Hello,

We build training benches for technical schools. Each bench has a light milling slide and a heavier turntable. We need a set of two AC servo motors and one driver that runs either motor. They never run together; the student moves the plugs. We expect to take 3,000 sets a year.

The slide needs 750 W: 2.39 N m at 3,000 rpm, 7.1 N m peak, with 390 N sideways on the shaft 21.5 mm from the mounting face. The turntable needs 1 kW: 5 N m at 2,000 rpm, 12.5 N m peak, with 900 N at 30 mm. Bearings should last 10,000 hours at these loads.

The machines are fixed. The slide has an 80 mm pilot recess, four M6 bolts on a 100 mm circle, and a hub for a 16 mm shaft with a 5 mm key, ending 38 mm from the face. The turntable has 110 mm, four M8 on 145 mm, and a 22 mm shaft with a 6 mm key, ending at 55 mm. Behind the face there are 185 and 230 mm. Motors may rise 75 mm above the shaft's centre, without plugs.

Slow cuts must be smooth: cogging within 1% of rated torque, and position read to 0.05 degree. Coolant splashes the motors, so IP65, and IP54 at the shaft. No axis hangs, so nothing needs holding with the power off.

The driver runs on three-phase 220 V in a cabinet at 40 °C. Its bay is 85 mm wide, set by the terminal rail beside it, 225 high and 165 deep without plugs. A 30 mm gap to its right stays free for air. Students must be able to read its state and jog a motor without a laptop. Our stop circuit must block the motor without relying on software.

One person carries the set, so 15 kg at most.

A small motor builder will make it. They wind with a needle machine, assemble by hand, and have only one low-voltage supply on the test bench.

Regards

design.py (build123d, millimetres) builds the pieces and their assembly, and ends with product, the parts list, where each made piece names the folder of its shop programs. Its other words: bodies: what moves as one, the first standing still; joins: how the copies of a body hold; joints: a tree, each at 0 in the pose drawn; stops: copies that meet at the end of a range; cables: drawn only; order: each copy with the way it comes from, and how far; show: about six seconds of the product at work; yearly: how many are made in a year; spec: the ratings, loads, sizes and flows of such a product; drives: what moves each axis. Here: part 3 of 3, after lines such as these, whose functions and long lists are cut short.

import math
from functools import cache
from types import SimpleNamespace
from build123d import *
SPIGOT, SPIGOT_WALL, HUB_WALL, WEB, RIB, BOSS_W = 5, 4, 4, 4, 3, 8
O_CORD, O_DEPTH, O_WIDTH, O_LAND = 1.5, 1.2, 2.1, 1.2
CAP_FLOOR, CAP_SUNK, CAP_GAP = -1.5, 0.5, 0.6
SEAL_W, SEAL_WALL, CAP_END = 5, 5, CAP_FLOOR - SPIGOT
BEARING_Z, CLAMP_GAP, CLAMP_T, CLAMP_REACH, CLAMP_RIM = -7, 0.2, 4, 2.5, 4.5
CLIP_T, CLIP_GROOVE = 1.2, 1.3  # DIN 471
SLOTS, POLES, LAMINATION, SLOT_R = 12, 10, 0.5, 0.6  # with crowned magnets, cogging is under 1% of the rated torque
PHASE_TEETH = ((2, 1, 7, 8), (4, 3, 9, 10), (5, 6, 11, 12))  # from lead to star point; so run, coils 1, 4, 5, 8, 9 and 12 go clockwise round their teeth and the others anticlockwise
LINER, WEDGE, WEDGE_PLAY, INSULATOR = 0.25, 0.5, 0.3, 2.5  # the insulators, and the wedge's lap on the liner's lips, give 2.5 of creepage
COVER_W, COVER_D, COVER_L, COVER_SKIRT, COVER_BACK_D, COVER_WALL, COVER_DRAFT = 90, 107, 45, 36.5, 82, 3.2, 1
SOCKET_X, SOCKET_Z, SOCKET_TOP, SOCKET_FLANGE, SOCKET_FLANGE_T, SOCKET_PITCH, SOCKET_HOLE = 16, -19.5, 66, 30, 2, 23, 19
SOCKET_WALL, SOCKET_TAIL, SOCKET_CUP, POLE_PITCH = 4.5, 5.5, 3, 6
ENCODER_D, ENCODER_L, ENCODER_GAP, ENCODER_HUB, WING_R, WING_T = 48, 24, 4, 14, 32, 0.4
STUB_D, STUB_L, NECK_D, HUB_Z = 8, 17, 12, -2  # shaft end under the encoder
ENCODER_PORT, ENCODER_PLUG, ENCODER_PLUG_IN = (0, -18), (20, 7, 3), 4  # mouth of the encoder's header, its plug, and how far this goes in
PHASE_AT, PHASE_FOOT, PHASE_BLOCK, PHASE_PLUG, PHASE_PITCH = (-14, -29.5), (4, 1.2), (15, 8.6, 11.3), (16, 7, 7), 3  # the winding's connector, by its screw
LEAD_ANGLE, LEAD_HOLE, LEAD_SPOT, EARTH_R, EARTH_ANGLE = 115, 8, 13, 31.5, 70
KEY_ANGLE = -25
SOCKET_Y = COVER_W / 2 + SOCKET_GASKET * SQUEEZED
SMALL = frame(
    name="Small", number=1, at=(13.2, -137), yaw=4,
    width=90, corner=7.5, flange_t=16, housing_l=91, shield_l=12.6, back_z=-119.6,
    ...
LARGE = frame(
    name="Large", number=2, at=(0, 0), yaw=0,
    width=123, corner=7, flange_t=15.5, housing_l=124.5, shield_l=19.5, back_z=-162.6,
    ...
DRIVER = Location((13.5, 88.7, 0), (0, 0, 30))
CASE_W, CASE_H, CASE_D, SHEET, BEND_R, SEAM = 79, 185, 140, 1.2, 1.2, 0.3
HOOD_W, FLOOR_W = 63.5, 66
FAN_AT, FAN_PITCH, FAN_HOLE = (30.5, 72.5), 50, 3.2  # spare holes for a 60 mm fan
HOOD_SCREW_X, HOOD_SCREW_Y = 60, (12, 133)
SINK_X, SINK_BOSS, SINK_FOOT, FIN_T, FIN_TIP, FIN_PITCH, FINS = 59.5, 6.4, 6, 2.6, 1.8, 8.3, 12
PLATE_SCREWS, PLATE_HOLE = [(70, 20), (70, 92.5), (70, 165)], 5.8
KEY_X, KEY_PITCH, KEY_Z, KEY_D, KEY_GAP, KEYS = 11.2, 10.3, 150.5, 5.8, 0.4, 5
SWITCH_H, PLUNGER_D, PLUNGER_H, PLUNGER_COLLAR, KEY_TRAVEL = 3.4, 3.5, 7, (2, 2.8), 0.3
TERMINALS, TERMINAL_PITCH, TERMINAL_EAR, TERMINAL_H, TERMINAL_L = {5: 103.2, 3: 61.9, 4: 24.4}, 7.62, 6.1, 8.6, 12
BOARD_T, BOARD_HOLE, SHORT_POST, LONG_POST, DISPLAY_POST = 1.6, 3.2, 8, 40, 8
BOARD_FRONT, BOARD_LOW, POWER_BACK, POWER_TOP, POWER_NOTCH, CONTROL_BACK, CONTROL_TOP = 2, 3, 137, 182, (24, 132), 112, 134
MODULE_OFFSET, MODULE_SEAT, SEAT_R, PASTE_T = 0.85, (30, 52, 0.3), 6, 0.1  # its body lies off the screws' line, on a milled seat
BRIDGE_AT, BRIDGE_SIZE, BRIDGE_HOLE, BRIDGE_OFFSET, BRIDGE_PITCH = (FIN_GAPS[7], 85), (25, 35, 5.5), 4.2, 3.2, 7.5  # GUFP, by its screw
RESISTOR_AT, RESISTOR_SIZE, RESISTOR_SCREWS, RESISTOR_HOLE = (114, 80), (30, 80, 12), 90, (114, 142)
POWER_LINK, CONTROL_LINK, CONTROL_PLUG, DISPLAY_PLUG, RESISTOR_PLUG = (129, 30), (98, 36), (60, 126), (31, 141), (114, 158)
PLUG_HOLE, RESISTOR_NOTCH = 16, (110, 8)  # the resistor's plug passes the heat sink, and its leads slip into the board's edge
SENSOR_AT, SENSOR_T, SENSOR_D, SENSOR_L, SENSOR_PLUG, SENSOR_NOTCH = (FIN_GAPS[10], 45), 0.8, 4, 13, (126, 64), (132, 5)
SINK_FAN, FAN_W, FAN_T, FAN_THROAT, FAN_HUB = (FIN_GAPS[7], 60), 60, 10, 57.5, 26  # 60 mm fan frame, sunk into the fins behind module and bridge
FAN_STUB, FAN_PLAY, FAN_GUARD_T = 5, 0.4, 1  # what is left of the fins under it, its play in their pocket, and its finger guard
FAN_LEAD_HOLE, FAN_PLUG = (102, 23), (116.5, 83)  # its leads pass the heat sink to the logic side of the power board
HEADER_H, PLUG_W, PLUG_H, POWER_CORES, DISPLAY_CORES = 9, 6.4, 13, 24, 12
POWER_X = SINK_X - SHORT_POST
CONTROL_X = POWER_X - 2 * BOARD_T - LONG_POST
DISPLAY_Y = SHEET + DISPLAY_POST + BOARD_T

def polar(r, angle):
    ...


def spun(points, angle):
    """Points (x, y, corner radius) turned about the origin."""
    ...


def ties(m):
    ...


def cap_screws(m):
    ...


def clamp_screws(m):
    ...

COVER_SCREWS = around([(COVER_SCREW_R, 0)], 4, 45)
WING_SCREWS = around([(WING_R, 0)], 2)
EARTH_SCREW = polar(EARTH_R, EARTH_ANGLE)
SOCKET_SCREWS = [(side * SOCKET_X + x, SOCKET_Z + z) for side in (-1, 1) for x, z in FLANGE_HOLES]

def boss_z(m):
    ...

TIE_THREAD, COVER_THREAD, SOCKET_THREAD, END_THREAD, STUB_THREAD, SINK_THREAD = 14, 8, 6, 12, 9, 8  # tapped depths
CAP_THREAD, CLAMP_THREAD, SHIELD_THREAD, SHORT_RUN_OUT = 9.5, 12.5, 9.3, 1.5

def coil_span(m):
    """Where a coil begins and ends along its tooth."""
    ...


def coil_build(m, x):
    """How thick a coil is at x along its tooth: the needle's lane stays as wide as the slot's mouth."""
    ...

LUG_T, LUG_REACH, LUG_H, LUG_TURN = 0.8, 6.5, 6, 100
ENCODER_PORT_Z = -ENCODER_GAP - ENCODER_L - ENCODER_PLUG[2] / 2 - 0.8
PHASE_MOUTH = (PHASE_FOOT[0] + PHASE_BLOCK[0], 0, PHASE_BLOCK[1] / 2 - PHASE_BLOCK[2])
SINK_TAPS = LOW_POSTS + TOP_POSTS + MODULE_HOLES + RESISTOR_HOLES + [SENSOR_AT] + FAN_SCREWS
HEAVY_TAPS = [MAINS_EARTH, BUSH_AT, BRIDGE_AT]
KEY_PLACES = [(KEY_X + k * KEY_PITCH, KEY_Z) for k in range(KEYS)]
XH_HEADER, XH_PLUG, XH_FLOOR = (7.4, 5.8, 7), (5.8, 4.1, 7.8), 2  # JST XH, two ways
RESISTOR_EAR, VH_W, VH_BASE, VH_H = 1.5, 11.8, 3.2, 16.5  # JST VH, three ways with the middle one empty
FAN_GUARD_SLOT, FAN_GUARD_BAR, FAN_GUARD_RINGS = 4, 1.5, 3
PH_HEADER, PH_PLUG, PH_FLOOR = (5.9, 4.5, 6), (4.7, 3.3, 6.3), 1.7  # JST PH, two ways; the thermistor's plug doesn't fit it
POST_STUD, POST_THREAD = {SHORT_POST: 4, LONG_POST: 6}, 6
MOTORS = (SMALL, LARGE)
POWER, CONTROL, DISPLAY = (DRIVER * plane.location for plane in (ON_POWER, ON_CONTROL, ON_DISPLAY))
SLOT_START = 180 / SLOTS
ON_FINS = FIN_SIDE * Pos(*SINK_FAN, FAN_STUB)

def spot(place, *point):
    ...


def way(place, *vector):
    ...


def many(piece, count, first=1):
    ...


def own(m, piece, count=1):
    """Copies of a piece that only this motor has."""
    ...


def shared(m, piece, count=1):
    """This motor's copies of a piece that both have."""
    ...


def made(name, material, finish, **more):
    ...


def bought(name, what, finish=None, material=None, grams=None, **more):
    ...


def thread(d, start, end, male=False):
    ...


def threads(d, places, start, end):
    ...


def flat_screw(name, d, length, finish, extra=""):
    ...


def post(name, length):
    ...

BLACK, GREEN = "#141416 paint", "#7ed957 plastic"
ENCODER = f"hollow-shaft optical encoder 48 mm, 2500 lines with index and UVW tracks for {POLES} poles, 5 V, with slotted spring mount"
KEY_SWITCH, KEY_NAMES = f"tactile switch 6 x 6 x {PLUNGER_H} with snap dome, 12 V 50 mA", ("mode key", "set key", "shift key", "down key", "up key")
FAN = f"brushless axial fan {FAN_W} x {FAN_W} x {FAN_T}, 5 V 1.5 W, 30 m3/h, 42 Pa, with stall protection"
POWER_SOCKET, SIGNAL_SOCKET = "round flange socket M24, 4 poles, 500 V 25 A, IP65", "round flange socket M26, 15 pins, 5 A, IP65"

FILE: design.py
def motor_pieces(m):
    n, end = m.name, m.stub_z - STUB_L
    in_housing = threads(m.tie_d, ties(m), -m.flange_t, -m.flange_t - TIE_THREAD) + threads(m.tie_d, ties(m), m.shield_z, m.shield_z + TIE_THREAD)
    in_shield = threads(4, COVER_SCREWS, m.back_z, m.back_z + COVER_THREAD) + threads(3, [*WING_SCREWS, PHASE_AT], m.back_z, m.back_z + WEB) + threads(4, [EARTH_SCREW], m.back_z, m.back_z + WEB)
    in_flange = threads(4, cap_screws(m), CAP_FLOOR, CAP_FLOOR - CAP_THREAD) + threads(4, clamp_screws(m), boss_z(m), boss_z(m) + CLAMP_THREAD)
    in_shaft = threads(4, [(0, 0)], end, end + STUB_THREAD) + (threads(m.end_thread, [(0, 0)], m.tip, m.tip - END_THREAD) if m.end_thread else [])
    return {
        **made(f"{n} flange", "aluminium A356", "aluminium", threads=in_flange),  # only its turned faces are bright, the rest is painted black
        **made(f"{n} seal cap", "aluminium A380", BLACK),
        **made(f"{n} clamp plate", "mild steel S235", "zinc steel"),
        **made(f"{n} housing", "aluminium 6063-T6", BLACK, threads=in_housing if m.rear_tie_l else []),
        **made(f"{n} rear shield", "aluminium A356", BLACK, threads=in_shield + ([] if m.rear_tie_l else threads(m.tie_d, ties(m), m.shield_z, m.shield_z - SHIELD_THREAD))),
        **made(f"{n} stator lamination", "electrical steel M400-50A", "steel"),
        **made(f"{n} end insulator", "PBT-GF30 V0", "#e8dfc4 plastic"),
        **made(f"{n} slot liner", "PET", "white plastic"),
        **made(f"{n} slot wedge", "PET", "white plastic"),
        **made(f"{n} shaft", "steel C45", "steel", threads=in_shaft),
        **made(f"{n} rotor lamination", "electrical steel M400-50A", "steel"),
        **made(f"{n} balance plate", "aluminium 6061-T6", "aluminium"),
        **bought(f"{n} stator coil", f"enamelled copper wire {m.wire} mm, class F, {m.turns} turns, {m.amps} A", "copper", "copper", m.coil_grams),
        **bought(f"{n} rotor magnet", f"NdFeB N38SH loaf magnet {m.magnet_w} x {m.stack}, crown R{m.crown_r}", "nickel", "steel"),
        **bought(f"{n} rotor band", "resin-impregnated glass banding tape 0.3 mm", "#d9cf9f plastic", "glass fibre"),
        **bought(f"{n} lip seal", f"radial shaft seal {m.front_bore} x {m.front_bore + 2 * SEAL_WALL} x {SEAL_W}, NBR", "black rubber", "rubber NBR"),
        **bought(f"{n} cap O ring", f"ORING {m.cap_boss - 2 * O_CORD:g}x{O_CORD}"),
        **bought(f"{n} front O ring", f"ORING {m.stator_d - 2 * O_CORD:g}x{O_CORD}"),
        **bought(f"{n} rear O ring", f"ORING {m.rear_spigot - 2 * O_CORD:g}x{O_CORD}"),
        **bought(f"{n} shaft key", f"parallel key DIN 6885 A {m.key_w}x{m.key_w}x{m.key_l}", "steel", "steel C45"),
        **{f"{n} {side} bearing {ring}": {"bought": f"BEARING {size}"} for side, size in (("front", m.front_bearing), ("rear", m.rear_bearing)) for ring in ("inner", "outer")},
        **bought(f"{n} circlip", f"circlip DIN 471 {m.front_bore}x{CLIP_T}", "blackened steel", "spring steel", flexible=True),
        **bought(f"{n} wave washer", f"wave spring washer for a {m.rear_d} bearing seat, 3 high when free", "blackened steel", "spring steel", 2, flexible=True),
        **bought(f"{n} tie screw", f"ISO4762 M{m.tie_d}x{m.tie_l}", "blackened steel")}


def motor_joins(m):
    (shaft,), (housing,), (shield,), (tape,) = own(m, "shaft"), own(m, "housing"), own(m, "rear shield"), own(m, "rotor band")
    stator, rotor, insulators = own(m, "stator lamination", m.sheets), own(m, "rotor lamination", m.sheets), own(m, "end insulator", 2)
    glued = [*zip(stator, stator[1:]), *zip(rotor, rotor[1:]), (insulators[0], stator[-1]), (insulators[1], stator[0])]  # bonding varnish
    for liner, wedge, coil in zip(own(m, "slot liner", SLOTS), own(m, "slot wedge", SLOTS), own(m, "stator coil", SLOTS)):
        glued += [(liner, insulators[0]), (coil, liner), (coil, insulators[0]), (wedge, coil)]
    glued += [(magnet, other) for magnet in own(m, "rotor magnet", POLES) for other in (*own(m, "balance plate", 2), tape)]  # their main bond is to the core's flats
    glued += [(plate, tape) for plate in own(m, "balance plate", 2)] + [(*shared(m, "Nameplate"), housing)]
    # Thread locker, which also seals the holes that go through a wall
    glued += [(*shared(m, "Hub screw"), shaft), *[(screw, *shared(m, "Rear cover")) for screw in shared(m, "Socket screw", 8)]]
    glued += [(screw, *own(m, "flange")) for screw in shared(m, "Clamp screw", 3)]
    glued += [(screw, shield) for screw in shared(m, "Encoder screw", 2) + shared(m, "Header screw") + shared(m, "Cover screw", 4)]
    glued += [(screw, housing if m.rear_tie_l else shield) for screw in own(m, "tie screw", 4) + own(m, "shield screw", 4 if m.rear_tie_l else 0)]
    pressed = [(sheet, housing) for sheet in stator] + [(*own(m, "lip seal"), *own(m, "seal cap"))]  # the stator slides into the heated housing
    pressed += [(part, shaft) for part in rotor + own(m, "balance plate", 2) + own(m, "front bearing inner") + own(m, "rear bearing inner") + own(m, "shaft key")]
    return [[*pair, "glue"] for pair in glued] + [[*pair, "press"] for pair in pressed]

def rotor_body(m):
    singles = [copy for piece in ("shaft", "shaft key", "rotor band", "front bearing inner", "rear bearing inner", "circlip") for copy in own(m, piece)]
    return singles + own(m, "rotor lamination", m.sheets) + own(m, "balance plate", 2) + own(m, "rotor magnet", POLES) + shared(m, "Encoder hub") + shared(m, "Hub screw")


def put(names, direction, travel):
    return {"put": names, "from": direction, "travel": travel}


def motor_order(m):
    front, rear, top = way(m.place, 0, 0, 1), way(m.place, 0, 0, -1), way(m.place, 0, 1, 0)
    side = lambda angle: way(m.place, *polar(1, angle), 0)
    group = lambda name, first, *steps: {"group": f"{m.name} {name}", "steps": [{"put": first}, *steps]}
    whole = lambda name: [f"@{m.name} {name}"]
    stator, core, length = own(m, "stator lamination", m.sheets), own(m, "rotor lamination", m.sheets), STUB_L - m.stub_z
    return [
        group("stator", stator[:1], *[put([sheet], front, 2) for sheet in stator[1:]],
              *[put([insulator], direction, 15) for insulator, direction in zip(own(m, "end insulator", 2), (front, rear))],
              put(own(m, "slot liner", SLOTS), front, m.stack + 20),
              *[{"put": [coil], "in_place": "wound"} for coil in own(m, "stator coil", SLOTS)],
              put(own(m, "slot wedge", SLOTS), front, m.stack + 20)),  # then it is dipped in varnish, baked and flash tested
        group("cap", own(m, "seal cap"), put(own(m, "lip seal"), rear, 10), put(own(m, "cap O ring"), rear, 10)),
        group("front shield", own(m, "flange"), put(own(m, "front O ring"), rear, 10), put(own(m, "front bearing inner") + own(m, "front bearing outer"), rear, 25),
              put(own(m, "clamp plate"), rear, 15), put(shared(m, "Clamp screw", 3), rear, 25)),
        group("core", core[:1], *[put([sheet], rear, 2) for sheet in core[1:]]),
        group("rotor", own(m, "shaft"), put(own(m, "balance plate"), rear, length), put(whole("core"), rear, length),
              put(own(m, "balance plate", 2)[1:], rear, length),
              *[put([magnet], side(360 * k / POLES), 10) for k, magnet in enumerate(own(m, "rotor magnet", POLES))],
              {"put": own(m, "rotor band"), "in_place": "wound"},
              put(own(m, "rear bearing inner") + own(m, "rear bearing outer"), rear, 45),
              put(whole("front shield"), front, m.tip + 30),  # pressed on by a tube on the bearing's inner ring
              put(own(m, "circlip"), front, m.tip + 10), put(whole("cap"), front, m.tip + 10), put(shared(m, "Cap screw", 3), front, m.tip + 30)),
        group("back shield", own(m, "rear shield"), put(own(m, "rear O ring"), front, 10), put(own(m, "wave washer"), front, 30), put(shared(m, "Grommet"), rear, 10)),
        group("cover", shared(m, "Rear cover"), put(shared(m, "Socket gasket", 2), top, 25),  # the sockets come with their leads, whose plugs pass the holes end first
              put(shared(m, "Power socket") + shared(m, "Power socket insert"), top, 35), put(shared(m, "Signal socket") + shared(m, "Signal socket insert"), top, 35),
              put(shared(m, "Socket screw", 8), top, 30)),
        group("motor", own(m, "housing"), put(whole("stator"), front, m.housing_l),  # the housing is at 150 C, the stator cold
              put(whole("rotor"), front, length), put(whole("back shield"), rear, 55),
              put(own(m, "tie screw", 4), front, m.tie_l + m.tip + 10), *([put(own(m, "shield screw", 4), rear, 60)] if m.rear_tie_l else []),
              put(shared(m, "Earth lug"), rear, 25), put(shared(m, "Earth washer"), rear, 25), put(shared(m, "Earth screw"), rear, 30),
              # Phasing: direct current holds the rotor; the hub is turned by its flats to the U track's edge and locked; the body is trimmed in its slots and locked
              put(shared(m, "Encoder") + shared(m, "Encoder hub"), rear, 25), put(shared(m, "Hub screw"), rear, 30), put(shared(m, "Encoder screw", 2), rear, 45),
              put(shared(m, "Phase header"), rear, 45), put(shared(m, "Header screw"), rear, 45), put(shared(m, "Cover gasket"), rear, 45),
              put(shared(m, "Phase plug"), side(0), m.width), put(shared(m, "Encoder plug"), side(-90), m.width),
              put(whole("cover"), rear, 45), put(shared(m, "Cover screw", 4), rear, 60),
              put(own(m, "shaft key"), side(KEY_ANGLE), m.width), put(shared(m, "Nameplate"), side(0), 10))]


def motor_cables(m):
    def run(d, finish, *points):
        return {"d": d, "finish": finish, "through": [["frames", spot(m.place, *point), way(m.place, *direction)] for point, direction in points]}

    def coil_end(k, r, across=0):
        return (*spun([(r, across)], 360 * k / SLOTS)[0], m.stack_end - INSULATOR - coil_build(m, r))

    def arc(r, z, *angles, sense=1):
        return [((*polar(r, a), z), (*polar(sense, a + 90), 0)) for a in angles]

    def link(teeth, r, finish):
        """From the finish of one coil round the end winding to the start of another."""
        first, last = sorted(teeth)
        slots = [SLOT_START + 360 * k / SLOTS for k in range(first, last)]
        return run(1, finish, (coil_end(first, r, 1.5), back), *arc(r, coil_end(first, r)[2] - 5.5, *slots), (coil_end(last, r, -1.5), (0, 0, 1)))

    back, up, right, left = (0, 0, -1), (0, 1, 0), (1, 0, 0), (-1, 0, 0)
    cups, level, inner, hole = SOCKET_Y - SOCKET_TAIL - SOCKET_CUP, m.cover_z + SOCKET_Z, coil_span(m)[0], polar(m.lead_r, LEAD_ANGLE)
    cables, leads = [], []
    for phase, (finish, teeth) in enumerate(zip(("red plastic", "yellow plastic", "blue plastic"), PHASE_TEETH)):
        x, y = (a + b for a, b in zip(hole, polar(1.1, -20 - 90 * phase)))
        leads.append((1.5, finish, [(coil_end(teeth[0], inner + 6.5), back), ((x, y, m.back_z + WEB + 1.5), back), ((x, y, m.back_z - 2), back)]))
        cables += [link(pair, inner + 1.5 + 1.3 * phase, finish) for pair in zip(teeth, teeth[1:])]
    cables += [link((a[-1], b[-1]), inner + 6.5, "white plastic") for a, b in zip(PHASE_TEETH, PHASE_TEETH[1:])]  # the star point
    lug = [a + b for a, b in zip(EARTH_SCREW, polar(LUG_REACH, EARTH_ANGLE + LUG_TURN))]
    leads.append((1.8, "green plastic", [((*lug, m.back_z - LUG_H), back), *arc(EARTH_R, m.back_z - 16, LEAD_ANGLE)]))
    # Phases and earth run round the encoder to their header; from its plug they run back to the socket, with slack to lift the cover off
    entry, tail = PHASE_AT[0] + PHASE_FOOT[0], PHASE_AT[0] + PHASE_MOUTH[0] + PHASE_PLUG[0] / 2
    for (d, finish, start), (out, deep) in zip(leads, ((1, -1), (-1, 1), (-1, -1), (1, 1))):
        y, z, bend = PHASE_AT[1] - out * PHASE_PITCH / 2, m.back_z + PHASE_MOUTH[2] - deep * PHASE_PITCH / 2, 7.5 - deep * PHASE_PITCH / 2
        cables.append(run(d, finish, *start, *arc(-y, z - 5, 150), *arc(-y, z - 3, 200), ((entry, y, z), right)))
        cables.append(run(d, finish, ((tail, y, z), right), ((tail + bend - 1, y + 1, z - bend), back), ((tail - 1, y + 1, z - 2 * bend), left),
                          *arc(-y, z - 2 * bend, 260, 220, 180, sense=-1), ((-SOCKET_X - out * POLE_PITCH / 2, cups, level + deep * POLE_PITCH / 2), up)))
    plug = (0, ENCODER_PORT[1] + ENCODER_PLUG_IN - ENCODER_PLUG[1], m.back_z + ENCODER_PORT_Z)
    cables.append(run(4, "grey plastic", (plug, (*polar(1, -25), 0)), *arc(ENCODER_D / 2 + 6, plug[2], 320, 360), ((SOCKET_X, cups + SOCKET_CUP, level), up)))
    return cables


def driver_cables():
    def run(d, finish, *points):
        return {"d": d, "finish": finish, "through": [["frames", spot(DRIVER, *point), way(DRIVER, *direction)] for point, direction in points]}

    power, control, up, down, inward = POWER_X - BOARD_T - PLUG_H, CONTROL_X + BOARD_T + PLUG_H, (0, 0, 1), (0, 0, -1), (-1, 0, 0)
    fold = [((x, y, (POWER_LINK[1] + CONTROL_LINK[1]) / 2), (0, -1, 0)) for x, y in ((control - 2, 118), (power, 109))]  # slack to pull the plugs
    cables = [run(1, "grey plastic", ((power + 1.5, POWER_LINK[0] - PLUG_W / 2, POWER_LINK[1]), (0, -1, 0)), *fold, ((control - 1.5, CONTROL_LINK[0] + PLUG_W / 2, CONTROL_LINK[1]), (0, -1, 0))),
              # The display's ribbon hangs in a loop, long enough to plug it in with the cover standing beside the chassis
              run(1, "grey plastic", ((DISPLAY_PLUG[0], DISPLAY_Y + PLUG_H - 1.5, DISPLAY_PLUG[1] - PLUG_W / 2), down), ((control + 2, 29, CONTROL_PLUG[1] - 30), down),
                  ((control, 45, CONTROL_PLUG[1] - 50), (0, 1, 0)), ((control - 1.5, CONTROL_PLUG[0], CONTROL_PLUG[1] - PLUG_W / 2), up))]
    y, z = RESISTOR_HOLE
    for side in (-1, 1):  # silicone leads in glass sleeves
        x, end = HOOD_W + 8, RESISTOR_AT[1] + RESISTOR_SIZE[1] / 2
        cables.append(run(2, "white plastic", ((x, y + 4 * side, end), up), ((x, y + 1.1 * side, z - 7), up), ((HOOD_W + 1, y + 1.1 * side, z), inward), ((power, y + 1.1 * side, z), inward),
                          ((power - 11, y + 2.5 * side, (z + RESISTOR_PLUG[1]) / 2), up), ((POWER_X - BOARD_T - VH_H, RESISTOR_PLUG[0] + 4 * side, RESISTOR_PLUG[1]), (1, 0, 0))))
    notch, top = SENSOR_NOTCH[0] + 2.5, POWER_X - BOARD_T - XH_FLOOR - XH_PLUG[2]
    for side in (-1, 1):  # the thermistor's leads, doubly insulated
        z = SENSOR_PLUG[1] + 1.25 * side
        cables.append(run(1.2, "black plastic", ((SINK_X - (SENSOR_T + SENSOR_D) / 2, SENSOR_AT[0] + SENSOR_L, SENSOR_AT[1] + 0.7 * side), (0, 1, 0)),
                          ((POWER_X + 3, notch - 5, z), (0, 1, 0)), ((POWER_X - 2, notch, z), inward), ((top, notch, z), inward),
                          ((top - 4.3, (notch + SENSOR_PLUG[0]) / 2, z), (0, -1, 0)), ((top, SENSOR_PLUG[0], z), (1, 0, 0))))
    (y, z), edge, level, top = FAN_LEAD_HOLE, POWER_BACK - 1, SENSOR_PLUG[1], POWER_X - BOARD_T - PH_FLOOR - PH_PLUG[2]
    outside, under = HOOD_W + FAN_STUB + 2, POWER_X + SHORT_POST / 2
    for side, finish in ((1, "red plastic"), (-1, "black plastic")):  # the fan's silicone leads, doubly insulated; they run under the board to the thermistor's notch
        apart = 0.65 * side
        cables.append(run(1.2, finish, ((outside, SINK_FAN[0] + FAN_W / 2, SINK_FAN[1] - FAN_PITCH / 2 + 1 + apart), (0, 1, 0)), ((outside, y + apart, z + 6), down),
                          ((HOOD_W + 1, y + apart, z), inward), ((SINK_X + 1.5, y + apart, z), inward), ((under + apart, y + 7, z + 1 + apart), (0, *polar(1, 20))),
                          ((under, edge - 4, level - 4 + apart), (0, *polar(1, 45))), ((POWER_X - BOARD_T, edge, level + apart), inward), ((top - 4, edge, level + apart), inward),
                          ((top - 11, (edge + FAN_PLUG[0]) / 2 + apart, (level + FAN_PLUG[1]) / 2 + apart), (0, *polar(1, 135))), ((top, FAN_PLUG[0] + side, FAN_PLUG[1]), (1, 0, 0))))
    return cables


def driver_order():
    left, right, front, back, top, under = (way(DRIVER, *v) for v in ((-1, 0, 0), (1, 0, 0), (0, -1, 0), (0, 1, 0), (0, 0, 1), (0, 0, -1)))
    group = lambda name, first, *steps: {"group": name, "steps": [{"put": [first]}, *steps]}
    return [
        group("power stage", "Power board-1", *[put([part], left, 40) for part in ON_POWER_BOARD], put(["Power module-1", "Rectifier bridge-1"], right, 10),
              *[put([f"{name}-1", *many(f"{name} nut", 2)], left, 40) for name in HEADERS]),
        group("controller", "Control board-1", *[put([part, part.replace("-", " insert-")], right, 20) for part in PORTS],
              put(["Power link header-2", "Display link header-1"], right, 20), put(["Power link plug-2", "Display link plug-1"], right, 20)),
        group("keypad", "Display board-1", put(["Display-1", *many("Status lamp", 3)], front, 10),
              *[put([f"Key switch-{n}", f"Key plunger-{n}"], front, 10) for n in range(1, KEYS + 1)], put(many("Key cap", KEYS), front, 10), put(["Display link header-2"], back, 10)),
        group("shell", "Driver cover-1", put(many("Display standoff", 4), back, CASE_D)),  # then it is powder coated
        group("hood", "@shell", *[put(names, back, CASE_D + 5) for names in (["Window-1"], ["@keypad"], many("Display screw", 4), ["Display link plug-2"])]),
        group("driver", "Heat sink-1", put(many("Short post", 6), left, 10), put(["Braking resistor-1"], right, 20), put(many("Resistor screw", 2), right, 25),
              put(["Resistor grommet-1"], right, 25), put(["Earth washer-3"], right, 20), put(["Earth screw-3"], right, 25),
              put(["Fan-1", "Fan impeller-1"], right, 20), put(["Fan guard-1"], right, 10), put(many("Fan screw", 4), right, 25), put(["Fan grommet-1"], right, 25),
              put(["Sink sensor-1"], left, 15), put(["Sensor screw-1"], left, 15), put(["Heat paste-1", "Bridge paste-1"], left, 15),
              put(["@power stage"], left, 20), put([*many("Module screw", 2), "Bridge screw-1"], left, 50), put(["Earth washer-4"], left, 40), put(["Bush screw-1"], left, 50),
              put(many("Long post", 4) + many("Board screw", 2), left, 40),
              put(["Resistor plug-1", "Sensor plug-1", "Fan plug-1"], left, 45), put(["@controller"], left, 20), put(many("Board screw", 4, 3), left, 10), put(["Power link plug-1"], left, 50),
              put(["Rear plate-1"], back, 10), put(many("Plate screw", 3), back, 12),
              {"put": ["@hood"], "path": [way(DRIVER, 0, -8, 0), way(DRIVER, -CASE_W - 8, 0, 0)]},  # from the left, then back over the sockets
              put(many("Top screw", 2), top, 30), put(many("Flush screw", 2), under, 12))]


HEADERS = ["Mains terminal", "Resistor terminal", "Output terminal"]
ON_POWER_BOARD = [*many("Bus capacitor", 2), "Gate supply-1", "Logic supply-1", "Precharge relay-1", "Power link header-1", "Resistor header-1", "Sensor header-1", "Fan header-1", "Earth bush-1"]
PORTS = [*many("Serial socket", 2), "Command socket-1", "Feedback socket-1"]
SOLDERED = {"Power board-1": [*ON_POWER_BOARD, *[f"{name}-1" for name in HEADERS], "Power module-1", "Rectifier bridge-1"], "Control board-1": [*PORTS, "Power link header-2", "Display link header-1"],
            "Display board-1": ["Display-1", *many("Status lamp", 3), *many("Key switch", KEYS), "Display link header-2"]}
PLUGS = [*many("Power link plug", 2), *many("Display link plug", 2), "Resistor plug-1", "Sensor plug-1", "Fan plug-1", *many("Phase plug", 2)]
PRESSED = [*zip(many("Key cap", KEYS), many("Key plunger", KEYS)),
           *zip(many("Encoder plug", 2), many("Encoder", 2)), *[(plug, plug.replace("plug", "header")) for plug in PLUGS]]  # the plugs hold by their spring contacts and pull off by hand
SINK_THREADS = [*[thread(d, (SINK_X, y, z), (HOOD_W, y, z)) for d, places in ((3, SINK_TAPS), (4, HEAVY_TAPS)) for y, z in places],
                *[thread(4, (x, CASE_D, z), (x, CASE_D - SINK_FOOT, z)) for x, z in PLATE_SCREWS],
                *[thread(3, (HOOD_SCREW_X, y, z), (HOOD_SCREW_X, y, z + into * SINK_THREAD)) for y in HOOD_SCREW_Y for z, into in ((SHEET, 1), (CASE_H - SHEET, -1))]]

product = {
    "name": "AC servo motors, 750 W and 1 kW, with driver",
    "yearly": 3000,
    "pieces": {
        **motor_pieces(SMALL), **motor_pieces(LARGE),
        **made("Rear cover", "aluminium A380", BLACK, threads=[thread(3, (x, COVER_W / 2, z), (x, COVER_W / 2 - SOCKET_THREAD, z)) for x, z in SOCKET_SCREWS]),
        **made("Cover gasket", "rubber NBR", "black rubber"),
        **made("Socket gasket", "rubber NBR", "black rubber"),
        **made("Heat sink", "aluminium 6063-T6", BLACK, threads=SINK_THREADS),
        **made("Driver cover", "steel DC01", BLACK),
        **made("Rear plate", "steel DC01", BLACK),
        **made("Window", "PC V0", "clear"),
        **made("Key cap", "ABS V0", "black plastic"),
        **made("Earth bush", "brass C360", "tin"),
        **made("Power board", "FR4", "green plastic"),
        **made("Control board", "FR4", "green plastic"),
        **made("Display board", "FR4", "green plastic"),
        **bought("Large shield screw", f"ISO4762 M{LARGE.tie_d}x{LARGE.rear_tie_l}", "blackened steel"),
        **flat_screw("Cap screw", 4, 12, "zinc steel", ", with locking patch"),
        **bought("Clamp screw", "ISO7045 M4x16"),
        **bought("Encoder", ENCODER, "black plastic", "aluminium", 90),
        **bought("Encoder hub", ENCODER, "steel", "steel", 20),
        **bought("Hub screw", "ISO4762 M4x20"),
        **bought("Encoder screw", "ISO7045 M3x4"),
        **bought("Encoder plug", "wire plug 1.25 mm, 15 poles, keyed and latched", "white plastic", "PBT-GF30"),
        **bought("Phase header", f"wire-to-wire header {PHASE_PITCH} mm, 4 poles, keyed, with screw foot, 600 V 12 A", "black plastic", "PBT-GF30"),
        **bought("Phase plug", f"wire-to-wire plug {PHASE_PITCH} mm, 4 poles, keyed and latched, 600 V 12 A", "black plastic", "PBT-GF30"),
        **bought("Header screw", "ISO7045 M3x5"),
        **bought("Earth lug", "ring terminal M4, right-angle, 2.5 mm2", "tin", "copper"),
        **bought("Earth washer", "serrated lock washer DIN 6798 A 4.3", "zinc steel", "spring steel"),
        **bought("Earth screw", "ISO4762 M4x6", "zinc steel"),
        **bought("Bush screw", "ISO4762 M4x16", "zinc steel"),
        **bought("Grommet", "rubber grommet 5 x 8 x 4", "black rubber", "rubber NBR"),
        **bought("Cover screw", "ISO4762 M4x12", "blackened steel"),
        **bought("Power socket", POWER_SOCKET, BLACK, "zinc", 32),
        **bought("Power socket insert", POWER_SOCKET, "#e3b27d plastic", "PBT-GF30", 10),
        **bought("Signal socket", SIGNAL_SOCKET, BLACK, "zinc", 36),
        **bought("Signal socket insert", SIGNAL_SOCKET, "silver", "PBT-GF30", 8),
        **bought("Socket screw", "ISO7045 M3x8", "blackened steel"),
        **bought("Nameplate", "self-adhesive foil label 26 x 50", "aluminium", "PET"),
        **flat_screw("Plate screw", 4, 8, "zinc steel"),
        **bought("Top screw", "ISO7045 M3x8", "zinc steel"),
        **flat_screw("Flush screw", 3, 8, "blackened steel"),
        **bought("Display standoff", f"weld stud ISO 13918 IT M3 x {DISPLAY_POST}, with inside thread, unplated", BLACK, "steel", threads=threads(3, [(0, 0)], DISPLAY_POST, DISPLAY_POST - POST_THREAD)),
        **bought("Display", "six-digit seven-segment LED display, 0.36 inch, red, common cathode", "#3a3028 plastic", "PBT-GF30", 5),
        **bought("Status lamp", "LED 3", "#55503c plastic"),
        **bought("Key switch", KEY_SWITCH, "black plastic", "PA6"),
        **bought("Key plunger", KEY_SWITCH, "black plastic", "PA6"),
        **bought("Display screw", "ISO7045 M3x6"),
        **bought("Power module", "three-phase IGBT inverter module STGIPS20K60, 600 V 18 A", "black plastic", "bakelite", 14),
        **bought("Module screw", "ISO7045 M3x10"),
        **bought("Heat paste", f"silicone thermal paste 3 W/mK, film {PASTE_T} mm", "white plastic", "silicone"),
        **bought("Rectifier bridge", "three-phase rectifier bridge GUO40-12NO1, 1200 V 40 A, insulated for 2.5 kV", "black plastic", "bakelite", 8.5),
        **bought("Bridge screw", "ISO4762 M4x10", "zinc steel"),
        **bought("Bridge paste", f"silicone thermal paste 3 W/mK, film {PASTE_T} mm, {BRIDGE_SIZE[0]} x {BRIDGE_SIZE[1]}", "white plastic", "silicone"),
        **bought("Sink sensor", "NTC thermistor 10k in a ring lug M3, insulated for 2.5 kV", "tin", "copper", 1),
        **bought("Sensor screw", "ISO7045 M3x5"),
        **bought("Sensor header", "header JST XH 2.5 mm, 2 poles, keyed", "white plastic", "PA6"),
        **bought("Sensor plug", "plug JST XH 2.5 mm, 2 poles, keyed", "white plastic", "PA6"),
        **bought("Bus capacitor", "snap-in electrolytic capacitor 330 uF 400 V, 30 x 30", "#202a44 plastic", "aluminium", 32),
        **bought("Gate supply", "AC/DC converter IRM-10-15, 230 V to 15 V 10 W", "black plastic", "PBT-GF30", 33),
        **bought("Logic supply", "DC/DC converter TRI 10-1211, 15 V to 5 V 10 W, reinforced insulation", "black plastic", "PBT-GF30", 16),
        **bought("Precharge relay", "relay JQC-3FF-012-1H, coil 12 V, contact 277 V 10 A", "black plastic", "PBT-GF30", 10),
        **{name + part: {"bought": f"terminal header {TERMINAL_PITCH} mm, {poles} poles, with threaded flanges, 400 V 12 A", "finish": finish, "material": material}
           for name, poles in zip(HEADERS, TERMINALS) for part, finish, material in (("", GREEN, "PA6"), (" nut", "brass", "brass"))},
        **bought("Braking resistor", "aluminium-clad wire-wound resistor 50 ohm 50 W", "aluminium", "aluminium", 70),
        **bought("Resistor screw", "ISO7045 M3x5"),
        **bought("Resistor grommet", f"slit rubber grommet 5 x {PLUG_HOLE} x 4", "black rubber", "rubber EPDM"),
        **bought("Fan", FAN, "black plastic", "PBT-GF30", 19),
        **bought("Fan impeller", FAN, "black plastic", "PBT-GF30", 9),
        **bought("Fan guard", f"stamped steel finger guard {FAN_W} x {FAN_W} x {FAN_GUARD_T}, slots of {FAN_GUARD_SLOT}, painted", BLACK, "steel"),
        **bought("Fan screw", "ISO7045 M3x20", "zinc steel"),  # ordered with a locking patch, since they clamp plastic
        **bought("Fan grommet", f"slit rubber grommet 5 x {LEAD_HOLE} x 4", "black rubber", "rubber EPDM"),
        **bought("Fan header", "header JST PH 2.0 mm, 2 poles, keyed", "white plastic", "PA6"),
        **bought("Fan plug", "plug JST PH 2.0 mm, 2 poles, keyed", "white plastic", "PA6"),
        **post("Short post", SHORT_POST), **post("Long post", LONG_POST),
        **bought("Board screw", "ISO7045 M3x6"),
        **bought("Serial socket", "mini-DIN socket, 8 poles, shielded, right-angle", "tin", "steel", 3),
        **bought("Serial socket insert", "mini-DIN socket, 8 poles, shielded, right-angle", "black plastic", "PBT-GF30", 2),
        **bought("Command socket", "MDR half-pitch socket, 50 poles, right-angle", "nickel", "zinc", 14),
        **bought("Command socket insert", "MDR half-pitch socket, 50 poles, right-angle", "#3b342c plastic", "PBT-GF30", 3),
        **bought("Feedback socket", "MDR half-pitch socket, 20 poles, right-angle", "nickel", "zinc", 9),
        **bought("Feedback socket insert", "MDR half-pitch socket, 20 poles, right-angle", "#3b342c plastic", "PBT-GF30", 1),
        **bought("Power link header", f"box header 2.54 mm, {POWER_CORES} poles, keyed", "black plastic", "PBT-GF30"),
        **bought("Power link plug", f"ribbon cable plug 2.54 mm, {POWER_CORES} poles, keyed", "grey plastic", "PBT-GF30"),
        **bought("Display link header", f"box header 2.54 mm, {DISPLAY_CORES} poles, keyed", "black plastic", "PBT-GF30"),
        **bought("Display link plug", f"ribbon cable plug 2.54 mm, {DISPLAY_CORES} poles, keyed", "grey plastic", "PBT-GF30"),
        **bought("Resistor header", "power header JST VH 7.92 mm, 2 poles, keyed, 10 A", "white plastic", "PA6"),
        **bought("Resistor plug", "power plug JST VH 7.92 mm, 2 poles, keyed, 10 A", "white plastic", "PA6")},
    "bodies": {"frames": ["Large housing-1", "Small housing-1", "Heat sink-1"], **{f"{m.name.lower()} rotor": rotor_body(m) for m in MOTORS},
               **{key: [f"Key plunger-{n}", f"Key cap-{n}"] for n, key in enumerate(KEY_NAMES, 1)}, "fan": ["Fan impeller-1"]},
    "joins": [*motor_joins(SMALL), *motor_joins(LARGE), *[[part, board, "solder"] for board, parts in SOLDERED.items() for part in parts], *[[*pair, "press"] for pair in PRESSED],
              *[[standoff, "Driver cover-1", "weld"] for standoff in many("Display standoff", 4)],  # stud welded by capacitor discharge, which leaves the face unmarked
              ["Window-1", "Driver cover-1", "glue"]],  # by its adhesive rim
    "joints": [{"name": f"{m.name.lower()} shaft", "type": "hinge", "on": "frames", "moves": f"{m.name.lower()} rotor", "at": spot(m.place, 0, 0, BEARING_Z), "axis": way(m.place, 0, 0, 1)} for m in MOTORS]
    + [{"name": key, "type": "slide", "on": "frames", "moves": key, "at": spot(DISPLAY, *at, BOARD_T + SWITCH_H), "axis": way(DISPLAY, 0, 0, -1), "range": [0, KEY_TRAVEL]}
       for key, at in zip(KEY_NAMES, KEY_PLACES)]
    + [{"name": "fan", "type": "hinge", "on": "frames", "moves": "fan", "at": spot(ON_FINS, 0, 0, FAN_T / 2), "axis": way(ON_FINS, 0, 0, 1)}],
    "stops": [{"joint": key, "at": end, "between": [f"Key plunger-{n}", f"Key switch-{n}"]} for n, key in enumerate(KEY_NAMES, 1) for end in (0, KEY_TRAVEL)],
    "drives": [{"joint": f"{m.name.lower()} shaft", "by": own(m, "stator coil") + own(m, "rotor magnet"), "rated": m.rated, "peak": m.peak, "speed": 6 * m.rpm, "brake": False} for m in MOTORS],
    # Rails
    #   Mains, 3 x 220 V, 5 A: terminals R, S, T, ceramic fuses of 6.3 A that break 1500 A, varistors, the 40 A bridge on the heat sink, precharge resistor and relay.
    #   Bus, 310 V, 4 A (10 A peak): two capacitors, a Y capacitor to earth, the 18 A inverter module and the brake chopper.
    #   Control mains, 220 V, 0.1 A: terminals r, s, a ceramic fuse, a varistor and the 15 V converter.
    #   Gate rail, 15 V, 0.67 A, on the bus's minus: module, chopper driver, relay, the optocouplers' outputs and the 5 V converter. Without the logic rail or the ribbon, all six gates are off.
    #   Logic rail, 5 V, 1.3 A, isolated: through a 3.3 V regulator the two Hall sensors in the motor's leads; by the 24-core ribbon the control board; by the 12-core ribbon the display; through resettable fuses the encoder and the fan.
    #   Earth: the supply's wire on its own screw in the heat sink; from there by the earth bush to terminal FG, and by bare screw seats to the sheet metal.
    # Loads
    #   Motor, 3 or 4.3 A, for peak torque 9 or 10.75 A rms: module, terminals U, V, W, FG; in the motor, from the power socket by the phase plug to four coils a phase in star, and to the earth lug.
    #   Encoder: line receivers, feedback socket; in the motor, a 15-core lead from the signal socket to its plug.
    #   Braking resistor: the chopper, through two leads, a plug and a DC fuse of 1.6 A. The heat sink has about 8 W of mean braking to spare at rated load; more needs a resistor outside, on P and B2.
    #   Heat sink's thermistor: two leads and a plug, then the ribbon to the controller, which stops inverter and chopper at 90 C.
    #   Heat sink's fan, 0.3 A: the logic rail, by two leads and a plug on the power board. It runs whenever the control mains is on; if it fails, the thermistor stops the drive.
    #   Stop button of the host machine: the enable input on the command socket, which blocks the gate signals in hardware, and its contactor before R, S, T. There is no holding brake.
    "cables": [*motor_cables(SMALL), *motor_cables(LARGE), *driver_cables()],
    "order": [*motor_order(LARGE), *motor_order(SMALL), *driver_order(),
              {"put": ["@Large motor"]}, put(["@Small motor"], [0, 0, 1], 150), put(["@driver"], [0, 0, 1], 150)],
    "show": [{"move": {"down key": KEY_TRAVEL, "fan": 180}, "seconds": 0.3},
             {"move": {"large shaft": -180, "small shaft": -270, "fan": 1140}, "seconds": 1.6},
             {"move": {"down key": 0, "up key": KEY_TRAVEL, "fan": 1320}, "seconds": 0.3},
             {"move": {"large shaft": 720, "small shaft": 1080, "fan": 3420}, "seconds": 3.5, "steady": True},
             {"move": {"up key": 0, "fan": 3600}, "seconds": 0.3}],
    "spec": {"grams": 12650,
             "volts": 220, "watts": 1200,  # drawn with the large motor at its rating
             "mates": [[f"{m.name} flange-1", f"PCD {m.bolt_circle}"] for m in MOTORS],
             "loads": [load for m in MOTORS for load in ({"on": f"{m.name} shaft-1", "newtons": m.radial, "way": [0, 0, -1], "at": spot(m.place, 0, 0, m.key_z)},
                                                         {"joint": f"{m.name.lower()} shaft", "newton_metres": m.peak})]},
}
